**Kick-off memo: resin desk clock**

Our marbled resin trays and coasters sell well, and buyers at fairs keep asking for a clock in the same look. We will make a small analogue desk clock whose resin face is the attraction. Plan for 300 a year.

**What it must do**
- Show the time to someone 3 m away, on a round resin face at least 110 mm across.
- Lean back 10 to 20 degrees, for a reader sitting at the desk.
- Keep the resin in view: nothing opaque in front of it except the time display and its fixings.
- Let the owner swap in a clock of another colour by hand. We want to sell second colours later.
- Run for a year on one AA cell (IEC LR6, up to 14.5 x 50.5 mm) and keep time within 30 seconds a month. Setting the time and changing the cell must need no tool.

**Limits**
- No more than 150 mm wide, 150 mm high and 100 mm deep.
- No more than 250 g with its cell, for postage.
- Heated rooms, 10 to 35 °C.
- A thumb pressing straight down on the top with 50 N must break nothing.
- It must stay up on a surface that slopes 10 degrees any way.

**Money**
The shop price is about 80 euros. Materials and bought parts may cost 15 euros a clock, and all tooling together 600 euros.

**Who makes it**
We are a small craft workshop with a lathe, a bench mill, a laser cutter, a woodworking corner, casting benches, an oven, polishing wheels and a 3D printer. We buy from plastics and resin dealers, clock-part wholesalers, a metal etcher, a plater and a joiner.

# The design

## What the memo comes down to

Three demands shape the layout. The resin must stay in view, the clock must come off its support by hand, and a 50 N thumb on top must do no harm. The thumb is the governing load, since the clock itself weighs little more than 1 N. The tooling limit of 600 euros rules out hard moulds: one injection mould at, say, 5,000 euros would add 17 euros to each of 300 clocks.

## Holding up a disc without hiding it

The clock can be a plain resin disc with its works behind it and no case. That leaves the support.

| Support | For | Against |
|---|---|---|
| Block with a groove 15 mm deep | one piece | The disc rolls in a straight groove. At 15° lean the thumb acts 125 × sin 15° = 32 mm behind the rim, so the groove's lips see 50 × 32 / 15 = 107 N |
| One clear sheet, bent to a back and a lip | one piece, see-through | The disc rolls on the flat lip, and the back needs a large window for the works |
| Two clear sides, crossed behind the clock | two seats centre the disc; flat cutting only | one joint to cement |

I take the crossed sides. They meet at a right angle, and each has a vee seat for the rim. The clock drops in from above and lifts out again. A lean of 15° is the middle of the allowed band.

## The works set the resin's thickness

A mechanical movement would need winding and costs too much for a 15 euro parts list. A stock quartz movement, 56 x 56 x 16 mm, takes the AA cell (its bay of 14.8 x 53.5 mm has room for the largest, 14.5 x 50.5 mm) and has its setting wheel on the back. Its M8 x 0.75 bush is 10 mm long. Take off 0.9 mm of squeezed rubber washer, 0.4 mm of brass washer and 2 mm of nut, and 6.7 mm is left for resin. I make the dial 6 mm thick, so 0.7 mm of thread shows beyond the nut.

The rubber, squeezed by 12 percent, keeps the movement from turning and the nut from loosening. The nut is only hand tight, because resin cracks.

Hands of our own would need cutting, finishing and fitting to three shafts. A stock set made for this movement saves that. Clearances in front of the dial are:

- minute hand to marker ring: 6.4 mm
- hour hand to minute hand: 1.4 mm
- second hand to the nut below it: 0.7 mm
- second hand to the end of the minute pipe: 0.5 mm

## Where the thumb's 50 N goes

Without friction, the seats push up and back, and the rests behind push forward. With N on each seat and R on the rests together, 2N × 0.574 + 0.259R = 50 and 2N × 0.579 = 0.966R. This gives N = 34 N and R = 41 N.

- **Foot under the load.** The rim touches each seat 56.4 mm from the crossing. The foot's centre is at 56.5 mm, so the desk can take part of the downward push right below it.
- **Narrowest section.** The seat's root and the arch below it leave a neck 6.8 mm high. If the foot gives no help, 34 N × 12.3 mm / (5 × 6.8² / 6) = 11 MPa, plus 1 MPa of pull. Cast acrylic breaks near 70 MPa.
- **Sheet thickness.** With 3 mm sheet the same neck sees 20 MPa at a notch of 1.5 mm radius. With 10 mm sheet the product weighs about 265 g and misses the postage limit. I choose 5 mm.

The upper rest is the back of the movement against both spines. The shelf below it clears the case by 4.7 mm, so the rim can settle fully into its seats. A hook in front of each seat catches the rim if the clock is pulled forward.

## Marks that can be read but cover little

Thirteen loose bars would each need placing. One connected ring is centred once. Its bands and bars are 2 mm wide, which is 2.3 minutes of arc at 3 m. Three, six and nine have longer bars, and twelve has a double one.

## Pieces, materials and processes

| Piece | Material | Process | What that asks of the shape |
|---|---|---|---|
| Dial | marbled epoxy | poured face down in a silicone mould | 1° draft on rim and bore, round front edge |
| Marker ring | gold mirror acrylic, 1 mm | laser-cut | one connected outline |
| Two easel sides | clear acrylic, 5 mm | laser-cut, annealed at 80 °C before cementing | through cuts only; slots 5.3 mm wide for sheet up to 5.15 mm |
| Hour and minute hands | brass | bought | none |
| Second hand with cap | aluminium, brass cap | bought | none |
| Movement, washers, nuts, AA cell | – | bought | bore and clamped stack suit the bush |

The dial could also be turned from a cast blank, but then every face needs polishing. The mould gives gloss, round edge and bore in one pour. At 300 a year that is six pours a week, so a few silicone moulds are enough.

Both sides share one outline. Only the slot differs: it opens upward in one and downward in the other.

## Order of assembly

1. Slide the right side down onto the left, and let the cement set with the easel squared on a flat plate.
2. Glue the marker ring to the dial, centred on the bore.
3. Put the rubber washer on the movement's bush, then the dial, brass washer and nut.
4. With all hands at twelve, press the hour hand home to its shoulder. Add the minute hand and its nut, then press on the second hand with its cap.
5. Clip in the cell, set the time, and lower the clock into the seats.

## Check against the memo

| Target | Verdict |
|---|---|
| 300 a year | met with six pours a week |
| Face at least 110 mm | met: 125 mm, of which 121 mm is flat |
| Readable at 3 m | to be tested |
| Lean 10 to 20° | met: 15° |
| Resin in view | met: only the clear hooks stand in front of it, besides the display and its fixings |
| Swap, setting and cell without a tool | met; the clock is lifted out for each |
| One year on a cell | to be tested; at an estimated 0.15 mA, 2,500 mAh lasts 1.9 years |
| 30 seconds a month | to be tested |
| 150 x 150 x 100 mm | met: 125 wide, 135 high, 89 deep |
| 250 g | met: about 200 g (dial 80, easel 66, movement 24, cell 23, rest 6) |
| 10 to 35 °C | not shown: the glued ring and the dial differ by about 0.03 mm over 25 K, and what the glue can take isn't known. A whole clock is to be tested at both ends |
| 50 N thumb | 12 MPa at the neck, before the notch's effect; to be tested on the whole clock |
| 10° slope | met by calculation: the clock leaves its rests first, at about 22° forward (centre of mass 17 mm behind the seats and 42 mm above them) |
| 15 euros of parts, 600 euros of tooling | not costed: parts, materials and moulds must be priced and added up before release; served by the stock movement and hands, the silicone moulds and the laser-cut sheet |

Weak spots:

- Only friction and the low-hung cell keep twelve at the top, so the owner sets the disc upright by eye.
- Between 17 and 41 N of the thumb's push lands on the movement's plastic back. This stays open: the supplier must state what the case bears, and if that is too little, the upper rest must move to the dial.
- Only the rubber washer's friction stops the movement from turning.
- The hands have no glass over them.
- An overtightened nut can crack the dial. A safe tightening torque has yet to be found on trial castings.

design.py (build123d, millimetres) builds the pieces and their assembly, and ends with product, the parts list, where each made piece names the folder of its shop programs. Its other words: bodies: what moves as one, the first standing still; joins: how the copies of a body hold; joints: a tree, each at 0 in the pose drawn; flexible: thin and springy; stops: copies that meet at the end of a range; order: each copy with the way it comes from, and how far; show: about six seconds of the product at work; comes_out: pulls right out; yearly: how many are made in a year; spec: the ratings, loads, sizes and flows of such a product; tolerances: datums, sizes and fits that matter, by piece.

FILE: design.py
"""Resin desk clock: a cast dial with a quartz movement, leaning in an easel of two acrylic sides."""
from math import radians, sin, tan

from build123d import *


# Dial and marker ring
DIAL_D, DIAL_EDGE_R, LEAN = 125, 2, 15
DIAL_T, DIAL_CHAMFER, DRAFT = 6, 0.4, 1
DIAL_BORE = 8.5  # clearance hole for the M8 bush
RING_D, INNER_RING_D, RING_T, BAND = 118.5, 99, 1, 2
LONG_BAR_R, TWELVE_PITCH = 41.5, 4.3

# Standard 56 mm quartz movement with a flatted minute pipe, and the fittings sold with it
CASE_W, CASE_T, CASE_R = 56, 16, 3
BUSH_D, BUSH_PITCH, BUSH_L = 8, 0.75, 10  # M8 x 0.75
HOUR_PIPE_D, MINUTE_PIPE_D, MINUTE_PIPE_BORE, PIN_D = 5, 4, 2.1, 1
HOUR_SHOULDER_D, LEAD_IN = 5.4, 0.2
NOSE_D, NOSE_PITCH, NOSE_FLATS, NOSE_L = 3.5, 0.35, 2.8, 1.8  # flatted M3.5 x 0.35 end of the minute pipe
HAND_NUT_D, HAND_NUT_T = 6, 1.2
SHAFT_ROOT, SHAFT_PLAY, PIN_WELL, PIN_RECESS = 6, 0.1, 5.4, 3.3
WHEEL_D, WHEEL_T, WHEEL_AT = 10, 3, (-20, 17)  # setting wheel
CELL_D, CELL_L, PIP_D, PIP_L = 14.3, 50.3, 5.1, 1.2  # IEC LR6 (AA)
BAY_L, BAY_W, BAY_DROP = 53.5, 14.8, 19
FINGER_W, FINGER_H, FINGER_R = 18, 12, 3  # two notches in the bay's wall, to lift the cell out
TONGUE_W, BEAD_R, BEAD_AT = 9, 0.8, 2.5  # the cell clicks in behind a bead on the tongue between them
RIB_H, RIB_GAP = 0.8, 6.5  # only the cell's pip gets between these ribs to the plus contact
CONTACT_W, CONTACT_T, CONTACT_PRELOAD = 6.5, 0.2, 0.3
CONTACT_GAP = 48.5  # the minus leaf springs out to this in the empty bay: 1 to 2 of travel on an LR6
CUSHION_D, CUSHION_T, SQUEEZE = 18, 1, 0.12  # soft rubber under a hand-tight nut
WASHER_D, NUT_AF, NUT_CORNERS = 14, 10, 11.2
WASHER_BORE, WASHER_T, NUT_T = 8.2, 0.4, 2

# Stock set of hands, sold with that movement
TIME = 10 * 3600 + 7 * 60 + 40  # 10:07:40
HAND_T = 0.4
HOUR_L, MINUTE_L, SECOND_L = 37, 43, 32
HOUR_BOSS_D, MINUTE_BOSS_D, SECOND_BOSS_D = 10, 8, 7
SECOND_W, TAIL_L, TAIL_D, ARROW_L, ARROW_W = 1.7, 9, 3.8, 6, 5.8
CAP_D, CAP_H, CAP_RIM = 7.5, 3, 0.5
COLLAR_BORE, COLLAR_ROOT = HOUR_PIPE_D - 0.06, HOUR_PIPE_D + 0.05  # only the collar's finger tips grip the hour pipe
COLLAR_L, COLLAR_T, COLLAR_LAND, COLLAR_FINGERS, COLLAR_SLIT = 2, 0.2, 0.3, 6, 0.5
STEM_BORE = PIN_D - 0.02  # the slit stem springs onto the seconds pin
STEM_D, STEM_L, SLIT_W, SLIT_L = 1.9, 5.4, 0.3, 4.5
PIN_GRIP = 1.2  # the pin bottoms here, which keeps the second hand off the minute pipe
HAND_PLAY = 0.2  # in the minute hand's hole

# Easel: lengths run along each side from the crossing, heights from the desk
SIDE_T, SPLAY = 5, 45
FOOT_AT, FOOT_W, FOOT_H, FOOT_RISE = 56.5, 22, 6.5, 1.5
WAIST_W, WAIST_H, NOTCH_W, NOTCH_H = 15.5, 11, 5.5, 3
THROAT, BELLY, CURL = (69.5, 18.5), (74.5, 20.2), (81.5, 31)
HOOK_TIP, HOOK_ROOT = (68, 40.5), (72, 33)
LEDGE, LIP_R = (70.3, 28.5), 0.8
SEAT_ROOT, SEAT_SLOPE, SEAT_L, SEAT_R = (50.5, 19.5), 55, 13, 1.5  # vee seat for the dial's rim
EASEL_H, SPINE, HEEL, SHELF_H = 100, 24, 40, 37
ARCH_FOOT, ARCH_TOP = (16, 0), (40.5, 16.5)
SLOT_W, SLOT_END, SLOT_GAP, RELIEF_D = SIDE_T + 0.3, 38, 0.3, 2  # halving joint, with room for its cement

# Levels along the shafts, from the dial's face
HOUR_Z, MINUTE_Z = 5.6, 7.4
CASE_Z = -DIAL_T - CUSHION_T + SQUEEZE
BACK_Z, ROOT_Z = CASE_Z - CASE_T, CASE_Z - SHAFT_ROOT
CELL_Z = BACK_Z + BAY_W - CELL_D / 2
PIN_Z = MINUTE_Z + NOSE_L - PIN_RECESS
CAP_Z = PIN_Z - PIN_GRIP + STEM_L

# The sides cross on the z axis; the dial's back lies on the rear flanks of both seats, its round edge on the front flanks
UP, FRONT = Vector(0, 0, 1).rotate(Axis.X, -LEAN), Vector(0, -1, 0).rotate(Axis.X, -LEAN)
SEAT = Vector(SEAT_ROOT[0], -SIDE_T / 2, SEAT_ROOT[1]).rotate(Axis.Z, -SPLAY)
FLANK = Vector(0, 0, 1).rotate(Axis.Y, -SEAT_SLOPE).rotate(Axis.Z, -SPLAY)
RIM_L = DIAL_T - DIAL_EDGE_R
FACE_R = DIAL_D / 2 - DIAL_EDGE_R - RIM_L * tan(radians(DRAFT))
SEAT_TO_CENTRE = (DIAL_EDGE_R + FACE_R * FLANK.cross(FRONT).length + SEAT.X * FLANK.X - RIM_L * FLANK.dot(FRONT)) / FLANK.dot(UP)
FACE = Pos(0, SEAT.Y, SEAT.Z) * Rot(X=90 - LEAN) * Pos(0, SEAT_TO_CENTRE, DIAL_T)
ON_BASE = (Align.CENTER, Align.CENTER, Align.MIN)


def make_dial():
    with BuildPart() as dial:
        with BuildSketch(Plane.XZ) as section:
            with Locations((DIAL_BORE / 2, -DIAL_T)):
                Trapezoid((DIAL_D - DIAL_BORE) / 2, DIAL_T, 90 - DRAFT, align=Align.MIN)
            fillet(section.vertices().sort_by(Axis.X)[-2], DIAL_EDGE_R)
            chamfer(section.vertices().sort_by(Axis.X)[-1], DIAL_CHAMFER)
        revolve()
    return dial.part


def make_marker_ring():
    outer, inner = (RING_D - BAND) / 2, (INNER_RING_D - BAND) / 2
    inward = (Align.MAX, Align.CENTER)
    with BuildPart() as ring:
        with BuildSketch():
            for d in (RING_D, INNER_RING_D):
                Circle(d / 2)
                Circle(d / 2 - BAND, mode=Mode.SUBTRACT)
            for first in (30, 60):  # short hour bars
                with PolarLocations(outer, 4, first):
                    Rectangle(outer - inner, BAND, align=inward)
            with PolarLocations(outer, 3, 180, 270):  # nine, six and three
                Rectangle(outer - LONG_BAR_R, BAND, align=inward)
            with PolarLocations(outer, 1, 90), GridLocations(0, TWELVE_PITCH, 1, 2):  # twelve
                Rectangle(outer - LONG_BAR_R, BAND, align=inward)
        extrude(amount=RING_T)
    return ring.part


def make_hour_hand():
    with BuildPart() as hand:
        with BuildSketch():
            with BuildLine():  # neck, heart, waist and pointer
                neck = Polyline((HOUR_L, 0), (0, 0), (0, 1.7), (7.4, 1.7))
                heart = ThreePointArc(neck @ 1, (11, 4.9), (14.2, 3.5))
                collar = Line(heart @ 1, (16, 3.5))
                cove = RadiusArc(collar @ 1, (17.5, 1.5), -3)
                waist = ThreePointArc(cove @ 1, (21, 1.2), (25.6, 2))
                pointer = Polyline(waist @ 1, (26.4, 1), (HOUR_L - 0.6, 0.6))
                RadiusArc(pointer @ 1, neck @ 0, 0.6)
            make_face()
            with BuildLine():  # scrolled window with a cusp
                top = Polyline((12, 0), (13.1, 0), (13.6, 0.9), (13.6, 2.1), (10.8, 3.4))
                scroll = ThreePointArc(top @ 1, (9, 2.4), (10.6, 1.3))
                Polyline(scroll @ 1, (10.8, 1.8), (12, 1.8), top @ 0)
            make_face(mode=Mode.SUBTRACT)
            mirror(about=Plane.XZ)
            Circle(HOUR_BOSS_D / 2)
            Circle(COLLAR_ROOT / 2, mode=Mode.SUBTRACT)
        extrude(amount=HAND_T)
        with BuildSketch(Plane.XZ):  # collar, drawn from the blade and slit into spring fingers
            bore = [(COLLAR_ROOT / 2, 0), (COLLAR_BORE / 2, COLLAR_LAND - COLLAR_L), (COLLAR_BORE / 2, -COLLAR_L)]
            Polygon(*bore, *[(r + COLLAR_T, z) for r, z in reversed(bore)], align=None)
        revolve()
        with BuildSketch(), PolarLocations(HOUR_PIPE_D / 2, COLLAR_FINGERS):
            Rectangle(4 * COLLAR_T, COLLAR_SLIT)
        extrude(amount=-COLLAR_L, mode=Mode.SUBTRACT)
    return hand.part


def make_minute_hand():
    with BuildSketch() as flatted_hole:
        Circle((NOSE_D + HAND_PLAY) / 2)
        Rectangle(MINUTE_BOSS_D, NOSE_FLATS + HAND_PLAY, mode=Mode.INTERSECT)
    with BuildPart() as hand:
        with BuildSketch():
            with BuildLine():  # barbed neck, loop, waist and pointer
                neck = Polyline((MINUTE_L, 0), (0, 0), (0, 1.1), (6.3, 1.1), (8.3, 2.5))
                cove = RadiusArc(neck @ 1, (10.2, 1.4), -2)
                loop = ThreePointArc(cove @ 1, (15, 2.6), (19.5, 1.7))
                waist = ThreePointArc(loop @ 1, (22.5, 1.3), (26.1, 2.3))
                pointer = Polyline(waist @ 1, (27.4, 1), (MINUTE_L - 0.6, 0.6))
                RadiusArc(pointer @ 1, neck @ 0, 0.6)
            make_face()
            with BuildLine():  # pointed oval window
                ends = Polyline((10.7, 0.4), (10.7, 0), (19.5, 0), (19.5, 0.3))
                ThreePointArc(ends @ 1, (15, 1.3), ends @ 0)
            make_face(mode=Mode.SUBTRACT)
            mirror(about=Plane.XZ)
            Circle(MINUTE_BOSS_D / 2)
            add(flatted_hole, mode=Mode.SUBTRACT)
        extrude(amount=HAND_T)
    return hand.part


def make_second_hand():
    barb = SECOND_L - ARROW_L
    with BuildPart() as hand:
        with BuildSketch():
            with BuildLine():  # shaft and arrow head
                shaft = Polyline((SECOND_L, 0), (-TAIL_L, 0), (-TAIL_L, SECOND_W / 2), (barb, SECOND_W / 2),
                                 (barb, ARROW_W / 2), (barb + 0.5, ARROW_W / 2))
                flank = RadiusArc(shaft @ 1, (SECOND_L - 0.4, 0.4), -12)
                RadiusArc(flank @ 1, shaft @ 0, 0.4)
            make_face()
            mirror(about=Plane.XZ)
            with Locations((-TAIL_L, 0)):
                Circle(TAIL_D / 2)
            Circle(SECOND_BOSS_D / 2)
            Circle(STEM_D / 2, mode=Mode.SUBTRACT)
        extrude(amount=HAND_T)
    return hand.part


def make_centre_cap():
    with BuildPart() as cap:
        with BuildSketch(Plane.XZ):
            with BuildLine():
                base = Polyline((0, CAP_H), (0, 0), (CAP_D / 2, 0), (CAP_D / 2, CAP_RIM))
                TangentArc(base @ 0, base @ 1, tangent=(1, 0))
            make_face()
        revolve()
        with Locations((0, 0, -STEM_L)):  # bored and slit stem
            Cylinder(STEM_D / 2, STEM_L, align=ON_BASE)
            Cylinder(STEM_BORE / 2, PIN_GRIP, align=ON_BASE, mode=Mode.SUBTRACT)
            Box(CAP_D, SLIT_W, SLIT_L, align=ON_BASE, mode=Mode.SUBTRACT)
    return cap.part


def back_rest(height, z):
    """The point of a side's edge that lies against the clock at this level: the back of the dial or of the movement."""
    back = (FACE * Pos(Z=z)).position
    y = back.Y + (height - back.Z) * tan(radians(LEAN))
    return SEAT_ROOT[0] - (y - SEAT.Y) / sin(radians(SPLAY)), height


def seat_flank(length):
    """The point so far up the front flank of the seat."""
    return Vector(SEAT_ROOT) + Vector(length, 0).rotate(Axis.Z, SEAT_SLOPE)


def easel_side(slot_way):
    """One side of the easel, with a slot that opens upward (1) or downward (-1)."""
    toe, instep = FOOT_AT + FOOT_W / 2, FOOT_AT - FOOT_W / 2
    front, rear = FOOT_AT + WAIST_W / 2, FOOT_AT - WAIST_W / 2
    lip, slot_end = seat_flank(SEAT_L), SLOT_END - slot_way * SLOT_GAP / 2
    with BuildPart() as side:
        with BuildSketch() as outline:
            with BuildLine():
                foot = FilletPolyline((rear, WAIST_H), (rear, FOOT_H + FOOT_RISE), (instep, FOOT_H), (instep, 0),
                                      (FOOT_AT - NOTCH_W / 2, 0), (FOOT_AT, NOTCH_H), (FOOT_AT + NOTCH_W / 2, 0),
                                      (toe, 0), (toe, FOOT_H), (front, FOOT_H + FOOT_RISE), (front, WAIST_H), radius=1)
                TangentArc(foot @ 1, THROAT, tangent=(0, 1))
                belly = Line(THROAT, BELLY)
                curl = TangentArc(BELLY, CURL, tangent=belly % 1)
                TangentArc(CURL, HOOK_TIP, tangent=curl % 1)
                hook = Line(HOOK_TIP, HOOK_ROOT)
                crook = TangentArc(HOOK_ROOT, LEDGE, tangent=hook % 1)
                TangentArc(LEDGE, lip, tangent=crook % 1)
                # seat, shelf under the movement, spine that the movement leans on, heel and arch
                FilletPolyline(lip, SEAT_ROOT, back_rest(SHELF_H, -DIAL_T), back_rest(SHELF_H, BACK_Z), back_rest(EASEL_H, BACK_Z),
                               (-SPINE, EASEL_H), (-HEEL, 0), ARCH_FOOT, radius=(SEAT_R, 5, 5, 3, 10, 2))
                arch = TangentArc(foot @ 0, ARCH_TOP, tangent=(0, 1))
                TangentArc(ARCH_TOP, ARCH_FOOT, tangent=arch % 1)
            make_face()
            fillet(outline.vertices().sort_by_distance(Vector(HOOK_TIP))[0], 0.5)
            fillet(outline.vertices().sort_by_distance(lip)[0], LIP_R)
            with Locations((0, slot_end + slot_way * EASEL_H / 2)):
                Rectangle(SLOT_W, EASEL_H, mode=Mode.SUBTRACT)
            corners = outline.vertices().filter_by_position(Axis.X, -SIDE_T, SIDE_T)
            fillet(corners.sort_by_distance(Vector(0, slot_end))[2:4], 1)  # lead-in
            with Locations((0, slot_end)), GridLocations(SLOT_W, 0, 2, 1):
                Circle(RELIEF_D / 2, mode=Mode.SUBTRACT)
        extrude(amount=SIDE_T / 2, both=True)
    return side.part


def make_left_side():
    return easel_side(slot_way=1)


def make_right_side():
    return easel_side(slot_way=-1)


def sleeve(d, bore, length):
    with BuildPart() as piece:
        Cylinder(d / 2, length, align=ON_BASE)
        Hole(bore / 2)
    return piece.part


def make_movement():
    with BuildPart() as case:
        with BuildSketch():
            RectangleRounded(CASE_W, CASE_W, CASE_R)
        extrude(amount=-CASE_T)
        Cylinder(BUSH_D / 2, BUSH_L, align=ON_BASE)
        with Locations((0, 0, BUSH_L)):
            Hole((HOUR_SHOULDER_D + SHAFT_PLAY) / 2, BUSH_L + SHAFT_ROOT)
        with BuildSketch(Plane((0, -BAY_DROP, -CASE_T))):  # cell bay, with a rib on each side of the plus contact
            Rectangle(BAY_L, RIB_GAP)
            with Locations((-RIB_H / 2, 0)):
                Rectangle(BAY_L - RIB_H, BAY_W)
        extrude(amount=BAY_W, mode=Mode.SUBTRACT)
        with BuildSketch(Plane.XZ.offset(BAY_DROP)), Locations((0, -CASE_T)), GridLocations(FINGER_W + TONGUE_W, 0, 2, 1):
            RectangleRounded(FINGER_W, 2 * FINGER_H, FINGER_R)
        extrude(amount=BAY_W, mode=Mode.SUBTRACT)
        with Locations((0, -BAY_DROP - BAY_W / 2, BEAD_AT - CASE_T)):
            Cylinder(BEAD_R, TONGUE_W, rotation=(0, 90, 0))
        with Locations((*WHEEL_AT, -CASE_T)):
            Cylinder((WHEEL_D + SHAFT_PLAY) / 2, WHEEL_T, align=ON_BASE, mode=Mode.SUBTRACT)
    return case.part


def make_hour_pipe():
    with BuildPart() as pipe:
        Cylinder(HOUR_PIPE_D / 2, HOUR_Z + HAND_T + LEAD_IN - ROOT_Z, align=ON_BASE)
        chamfer(pipe.edges().sort_by(Axis.Z)[-1], LEAD_IN)
        Cylinder(HOUR_SHOULDER_D / 2, HOUR_Z - COLLAR_L - ROOT_Z, align=ON_BASE)
        Hole((MINUTE_PIPE_D + SHAFT_PLAY) / 2)
    return pipe.part


def make_minute_pipe():
    shoulder = MINUTE_Z - ROOT_Z
    with BuildPart() as pipe:
        Cylinder(MINUTE_PIPE_D / 2, shoulder, align=ON_BASE)
        with BuildSketch(Plane.XY.offset(shoulder)):
            Circle(NOSE_D / 2)
            Rectangle(MINUTE_PIPE_D, NOSE_FLATS, mode=Mode.INTERSECT)
        extrude(amount=NOSE_L)
        with Locations((0, 0, shoulder + NOSE_L)):
            CounterBoreHole((PIN_D + SHAFT_PLAY) / 2, MINUTE_PIPE_BORE / 2, PIN_WELL)
    return pipe.part


def make_seconds_pin():
    with BuildPart() as pin:
        Cylinder(PIN_D / 2, PIN_Z - ROOT_Z, align=ON_BASE)
    return pin.part


def make_setting_wheel():
    with BuildPart() as wheel:
        Cylinder(WHEEL_D / 2, WHEEL_T, align=ON_BASE)
        with PolarLocations(WHEEL_D / 2, 12):  # thumb grip
            Box(4, 0.8, 1, mode=Mode.SUBTRACT)
    return wheel.part


def make_plus_contact():
    with BuildPart() as contact:
        Box(CONTACT_T, CONTACT_W, CELL_D, align=(Align.MAX, Align.CENTER, Align.CENTER))
    return contact.part


def make_minus_contact(gap=CELL_L - CONTACT_PRELOAD):
    wall, crown = CONTACT_T / 2, BAY_L - gap - CONTACT_T
    with BuildPart() as contact:  # a leaf folded over at the bay's mouth, whose slope leads the cell in
        with BuildSketch(Plane.XZ):
            with BuildLine():
                FilletPolyline((wall, CELL_D / 2), (wall, -CELL_D / 2), (1.3, -CELL_D / 2), (crown, 3), (crown - 1, 4), radius=0.6)
            trace(line_width=CONTACT_T)
        extrude(amount=CONTACT_W / 2, both=True)
    return contact.part


def make_cell():
    with BuildPart() as cell:
        Cylinder(CELL_D / 2, CELL_L - PIP_L, align=ON_BASE)
        fillet(cell.edges().filter_by(GeomType.CIRCLE), 0.5)
        Cylinder(PIP_D / 2, CELL_L, align=ON_BASE)
    return cell.part


def make_cushion_washer():
    return sleeve(CUSHION_D, WASHER_BORE, CUSHION_T)


def make_dial_washer():
    return sleeve(WASHER_D, WASHER_BORE, WASHER_T)


def make_dial_nut():
    with BuildPart() as nut:
        Cylinder(NUT_CORNERS / 2, NUT_T, align=ON_BASE)
        chamfer(nut.edges().filter_by(GeomType.CIRCLE), 0.5)
        with BuildSketch():
            RegularPolygon(NUT_AF / 2, 6, major_radius=False, rotation=30)
        extrude(amount=NUT_T, mode=Mode.INTERSECT)
        Hole(BUSH_D / 2)
    return nut.part


def make_hand_nut():
    return sleeve(HAND_NUT_D, NOSE_D, HAND_NUT_T)  # knurl left plain


def level(z, period=None):
    """A place on the shafts; what goes round in this many seconds is turned to the time."""
    return FACE * Pos(Z=z) * Rot(Z=90 - 360 * TIME / period if period else 0)


def advance(minutes):
    """What the movement's motion work turns in this time: 12 to 1 from minute to hour hand."""
    return {"set": 6 * minutes, "minute": 6 * minutes, "hour": 6 * minutes / 12}  # setting wheel at 1 to 1


def thread(male, d, pitch, start, length):
    return [{"male": male, "d": d, "pitch": pitch, "from": [0, 0, start], "to": [0, 0, start + length]}]


if __name__ == "__main__":
    bay = level(CELL_Z) * Pos(Y=-BAY_DROP)
    assembly = Compound(children=[
        Rot(Z=180 + SPLAY) * Rot(X=90) * make_left_side(),  # Left side-1
        Rot(Z=-SPLAY) * Rot(X=90) * make_right_side(),  # Right side-1
        level(0) * make_dial(),  # Dial-1
        level(0) * make_marker_ring(),  # Marker ring-1
        level(CASE_Z) * make_movement(),  # Movement-1
        level(ROOT_Z) * make_hour_pipe(),  # Hour pipe-1
        level(ROOT_Z, 3600) * make_minute_pipe(),  # Minute pipe-1
        level(ROOT_Z) * make_seconds_pin(),  # Seconds pin-1
        level(BACK_Z) * Pos(WHEEL_AT) * make_setting_wheel(),  # Setting wheel-1
        bay * Pos(X=BAY_L / 2) * make_plus_contact(),  # Plus contact-1
        bay * Pos(X=-BAY_L / 2) * make_minus_contact(),  # Minus contact-1
        bay * Pos(X=BAY_L / 2 - CONTACT_T - CELL_L) * Rot(Y=90) * make_cell(),  # Cell-1
        level(CASE_Z) * make_cushion_washer(),  # Cushion washer-1
        level(0) * make_dial_washer(),  # Dial washer-1
        level(WASHER_T) * make_dial_nut(),  # Dial nut-1
        level(HOUR_Z, 12 * 3600) * make_hour_hand(),  # Hour hand-1
        level(MINUTE_Z, 3600) * make_minute_hand(),  # Minute hand-1
        level(MINUTE_Z + HAND_T) * make_hand_nut(),  # Hand nut-1
        level(CAP_Z - HAND_T, 60) * make_second_hand(),  # Second hand-1
        level(CAP_Z) * make_centre_cap(),  # Centre cap-1
    ])

MOVEMENT = f"quartz clock movement 56 x 56 x 16, 1.5 V AA, bush M8 x 0.75, keyed bay with free contacts {CONTACT_GAP} apart"
SECOND_HAND = "push-on clock second hand 32 mm with domed cap, for a 1 mm pin"
product = {
    "name": "Resin desk clock",
    "yearly": 300,
    "pieces": {
        "Left side": {"folder": "left_side", "material": "acrylic", "finish": "clear"},
        "Right side": {"folder": "right_side", "material": "acrylic", "finish": "clear"},
        "Dial": {"folder": "dial", "material": "melamine", "finish": "#14c8b0 plastic"},
        "Marker ring": {"folder": "marker_ring", "material": "acrylic", "finish": "gold"},  # sheet sold with a gold mirror back
        "Hour hand": {"bought": "push-on clock hour hand 37 mm, slit 5 mm collar", "material": "brass C260", "finish": "brushed brass"},
        "Minute hand": {"bought": "clock minute hand 43 mm, flatted hole 3.5 x 2.8", "material": "brass C260", "finish": "brushed brass"},
        "Second hand": {"bought": SECOND_HAND, "material": "aluminium 5052-H32", "finish": "gold anodised"},  # light for the motor
        "Centre cap": {"bought": SECOND_HAND, "material": "brass C360", "finish": "polished brass"},
        "Movement": {"bought": MOVEMENT, "material": "ABS", "finish": "black plastic", "grams": 24,
                     "threads": thread(True, BUSH_D, BUSH_PITCH, 0, BUSH_L)},  # the bush is brass
        "Hour pipe": {"bought": MOVEMENT, "material": "acetal (POM)", "finish": "white plastic"},
        "Minute pipe": {"bought": MOVEMENT, "material": "brass C360", "finish": "brass",
                        "threads": thread(True, NOSE_D, NOSE_PITCH, MINUTE_Z - ROOT_Z, NOSE_L)},
        "Seconds pin": {"bought": MOVEMENT, "material": "steel", "finish": "steel"},
        "Setting wheel": {"bought": MOVEMENT, "material": "acetal (POM)", "finish": "black plastic"},
        "Plus contact": {"bought": MOVEMENT, "material": "spring steel", "finish": "nickel"},
        "Minus contact": {"bought": MOVEMENT, "material": "spring steel", "finish": "nickel", "flexible": True},
        "Cell": {"bought": "CELL AA", "grams": 23},
        "Cushion washer": {"bought": "rubber washer 8.2 x 18 x 1", "material": "rubber", "finish": "black rubber"},  # 40 Shore A
        "Dial washer": {"bought": "brass clock washer 8.2 x 14 x 0.4", "material": "brass C260", "finish": "brass"},
        "Dial nut": {"bought": "brass clock nut M8 x 0.75, 10 across flats", "material": "brass C360", "finish": "brass",
                     "threads": thread(False, BUSH_D, BUSH_PITCH, 0, NUT_T)},
        "Hand nut": {"bought": "knurled open hand nut M3.5 x 0.35", "material": "brass C360", "finish": "brass",
                     "threads": thread(False, NOSE_D, NOSE_PITCH, 0, HAND_NUT_T)},
    },

    "bodies": {
        "easel": ["Left side-1", "Right side-1"],
        "clock": ["Dial-1", "Marker ring-1", "Movement-1", "Plus contact-1", "Minus contact-1", "Cell-1",
                  "Cushion washer-1", "Dial washer-1", "Dial nut-1"],
        "hour hand": ["Hour pipe-1", "Hour hand-1"],
        "minute hand": ["Minute pipe-1", "Minute hand-1", "Hand nut-1"],
        "second hand": ["Seconds pin-1", "Centre cap-1", "Second hand-1"],
        "setting wheel": ["Setting wheel-1"],
    },
    "joins": [
        ["Left side-1", "Right side-1", "glue"],  # clear two-part acrylic cement
        ["Marker ring-1", "Dial-1", "glue"],
        ["Cell-1", "Movement-1", "snap"],
        ["Hour hand-1", "Hour pipe-1", "press"], ["Centre cap-1", "Seconds pin-1", "press"],  # both slit, and pushed on by a finger
    ],
    "joints": [  # the clock only lies in the easel, and is lifted out to be set
        {"name": "lift", "type": "slide", "on": "easel", "moves": "clock", "at": FACE.position, "axis": [0, 0, 1],
         "range": [0, EASEL_H], "comes_out": True},
        # inside the movement a step motor drives these at 720 : 12 : 1 and holds them; four free hinges
        *[{"name": name, "type": "hinge", "on": "clock", "moves": f"{name} hand", "at": level(CASE_Z).position, "axis": -FRONT}
          for name in ("second", "minute", "hour")],
        {"name": "set", "type": "hinge", "on": "clock", "moves": "setting wheel",
         "at": (level(BACK_Z) * Pos(WHEEL_AT)).position, "axis": -FRONT},
    ],
    "stops": [{"joint": "lift", "at": 0, "between": ["Dial-1", side]} for side in ("Left side-1", "Right side-1")],
    "order": [
        {"put": ["Left side-1"]},
        {"put": ["Right side-1"], "from": [0, 0, 1], "travel": EASEL_H + 5},  # the cement sets with the easel squared on a flat plate
        {"group": "clock", "steps": [
            {"put": ["Movement-1", "Hour pipe-1", "Minute pipe-1", "Seconds pin-1", "Setting wheel-1",
                     "Plus contact-1", "Minus contact-1"]},
            {"put": ["Cushion washer-1"], "from": FRONT, "travel": 25},
            {"group": "face", "steps": [{"put": ["Dial-1"]}, {"put": ["Marker ring-1"], "from": FRONT, "travel": 10}]},
            {"put": ["@face"], "from": FRONT, "travel": 25},
            {"put": ["Dial washer-1"], "from": FRONT, "travel": 15},
            {"put": ["Dial nut-1"], "from": FRONT, "travel": 15},
            {"put": ["Hour hand-1"], "from": FRONT, "travel": 15},  # home to the pipe's shoulder
            {"put": ["Minute hand-1"], "from": FRONT, "travel": 15},
            {"put": ["Hand nut-1"], "from": FRONT, "travel": 15},
            {"put": ["Second hand-1", "Centre cap-1"], "from": FRONT, "travel": 15},
            {"put": ["Cell-1"], "from": -FRONT, "travel": 25},
        ]},
        {"put": ["@clock"], "from": [0, 0, 1], "travel": EASEL_H},  # straight down into the seats
    ],
    "show": [
        {"move": {"second": 360, **advance(1)}, "seconds": 3, "steady": True},
        {"move": {"second": 378, **advance(61)}, "seconds": 3, "steady": True},
    ],
    "spec": {"size": [DIAL_D, None, None], "volts": 1.5,
             "loads": [{"on": copy, "newtons": 50, "way": [0, 0, -1], "at": top.position} for copy, top in (  # a thumb from above
                 ("Left side-1", Rot(Z=180 + SPLAY) * Pos(-SPINE / 2, 0, EASEL_H)), ("Dial-1", level(-DIAL_T / 2) * Pos(Y=DIAL_D / 2)))]},
    "tolerances": {
        "Dial": {"general": "ISO 2768-mK", "datums": [[DIAL_D / 4, 0, -DIAL_T], [FACE_R + DIAL_EDGE_R, 0, -DIAL_T / 2]],
                 "features": [{"at": [DIAL_BORE / 2, 0, -DIAL_T / 2], "size": [-0.1, 0.1], "position": 0.3},
                              {"at": [DIAL_D / 4, 0, 0], "place": 0.2}]},
        **{side: {"general": "ISO 2768-mK", "datums": [[-SPINE / 2, at, SIDE_T / 2], [-SLOT_W / 2, at, 0], [-SPINE, 0, 0]],
                  "features": [{"at": [SLOT_W / 2, at, 0], "place": 0.12}, {"at": seat_flank(SEAT_L / 2), "place": 0.15}]}
           for side, at in (("Left side", 1.5 * SLOT_END), ("Right side", 0.5 * SLOT_END))},
    },
}
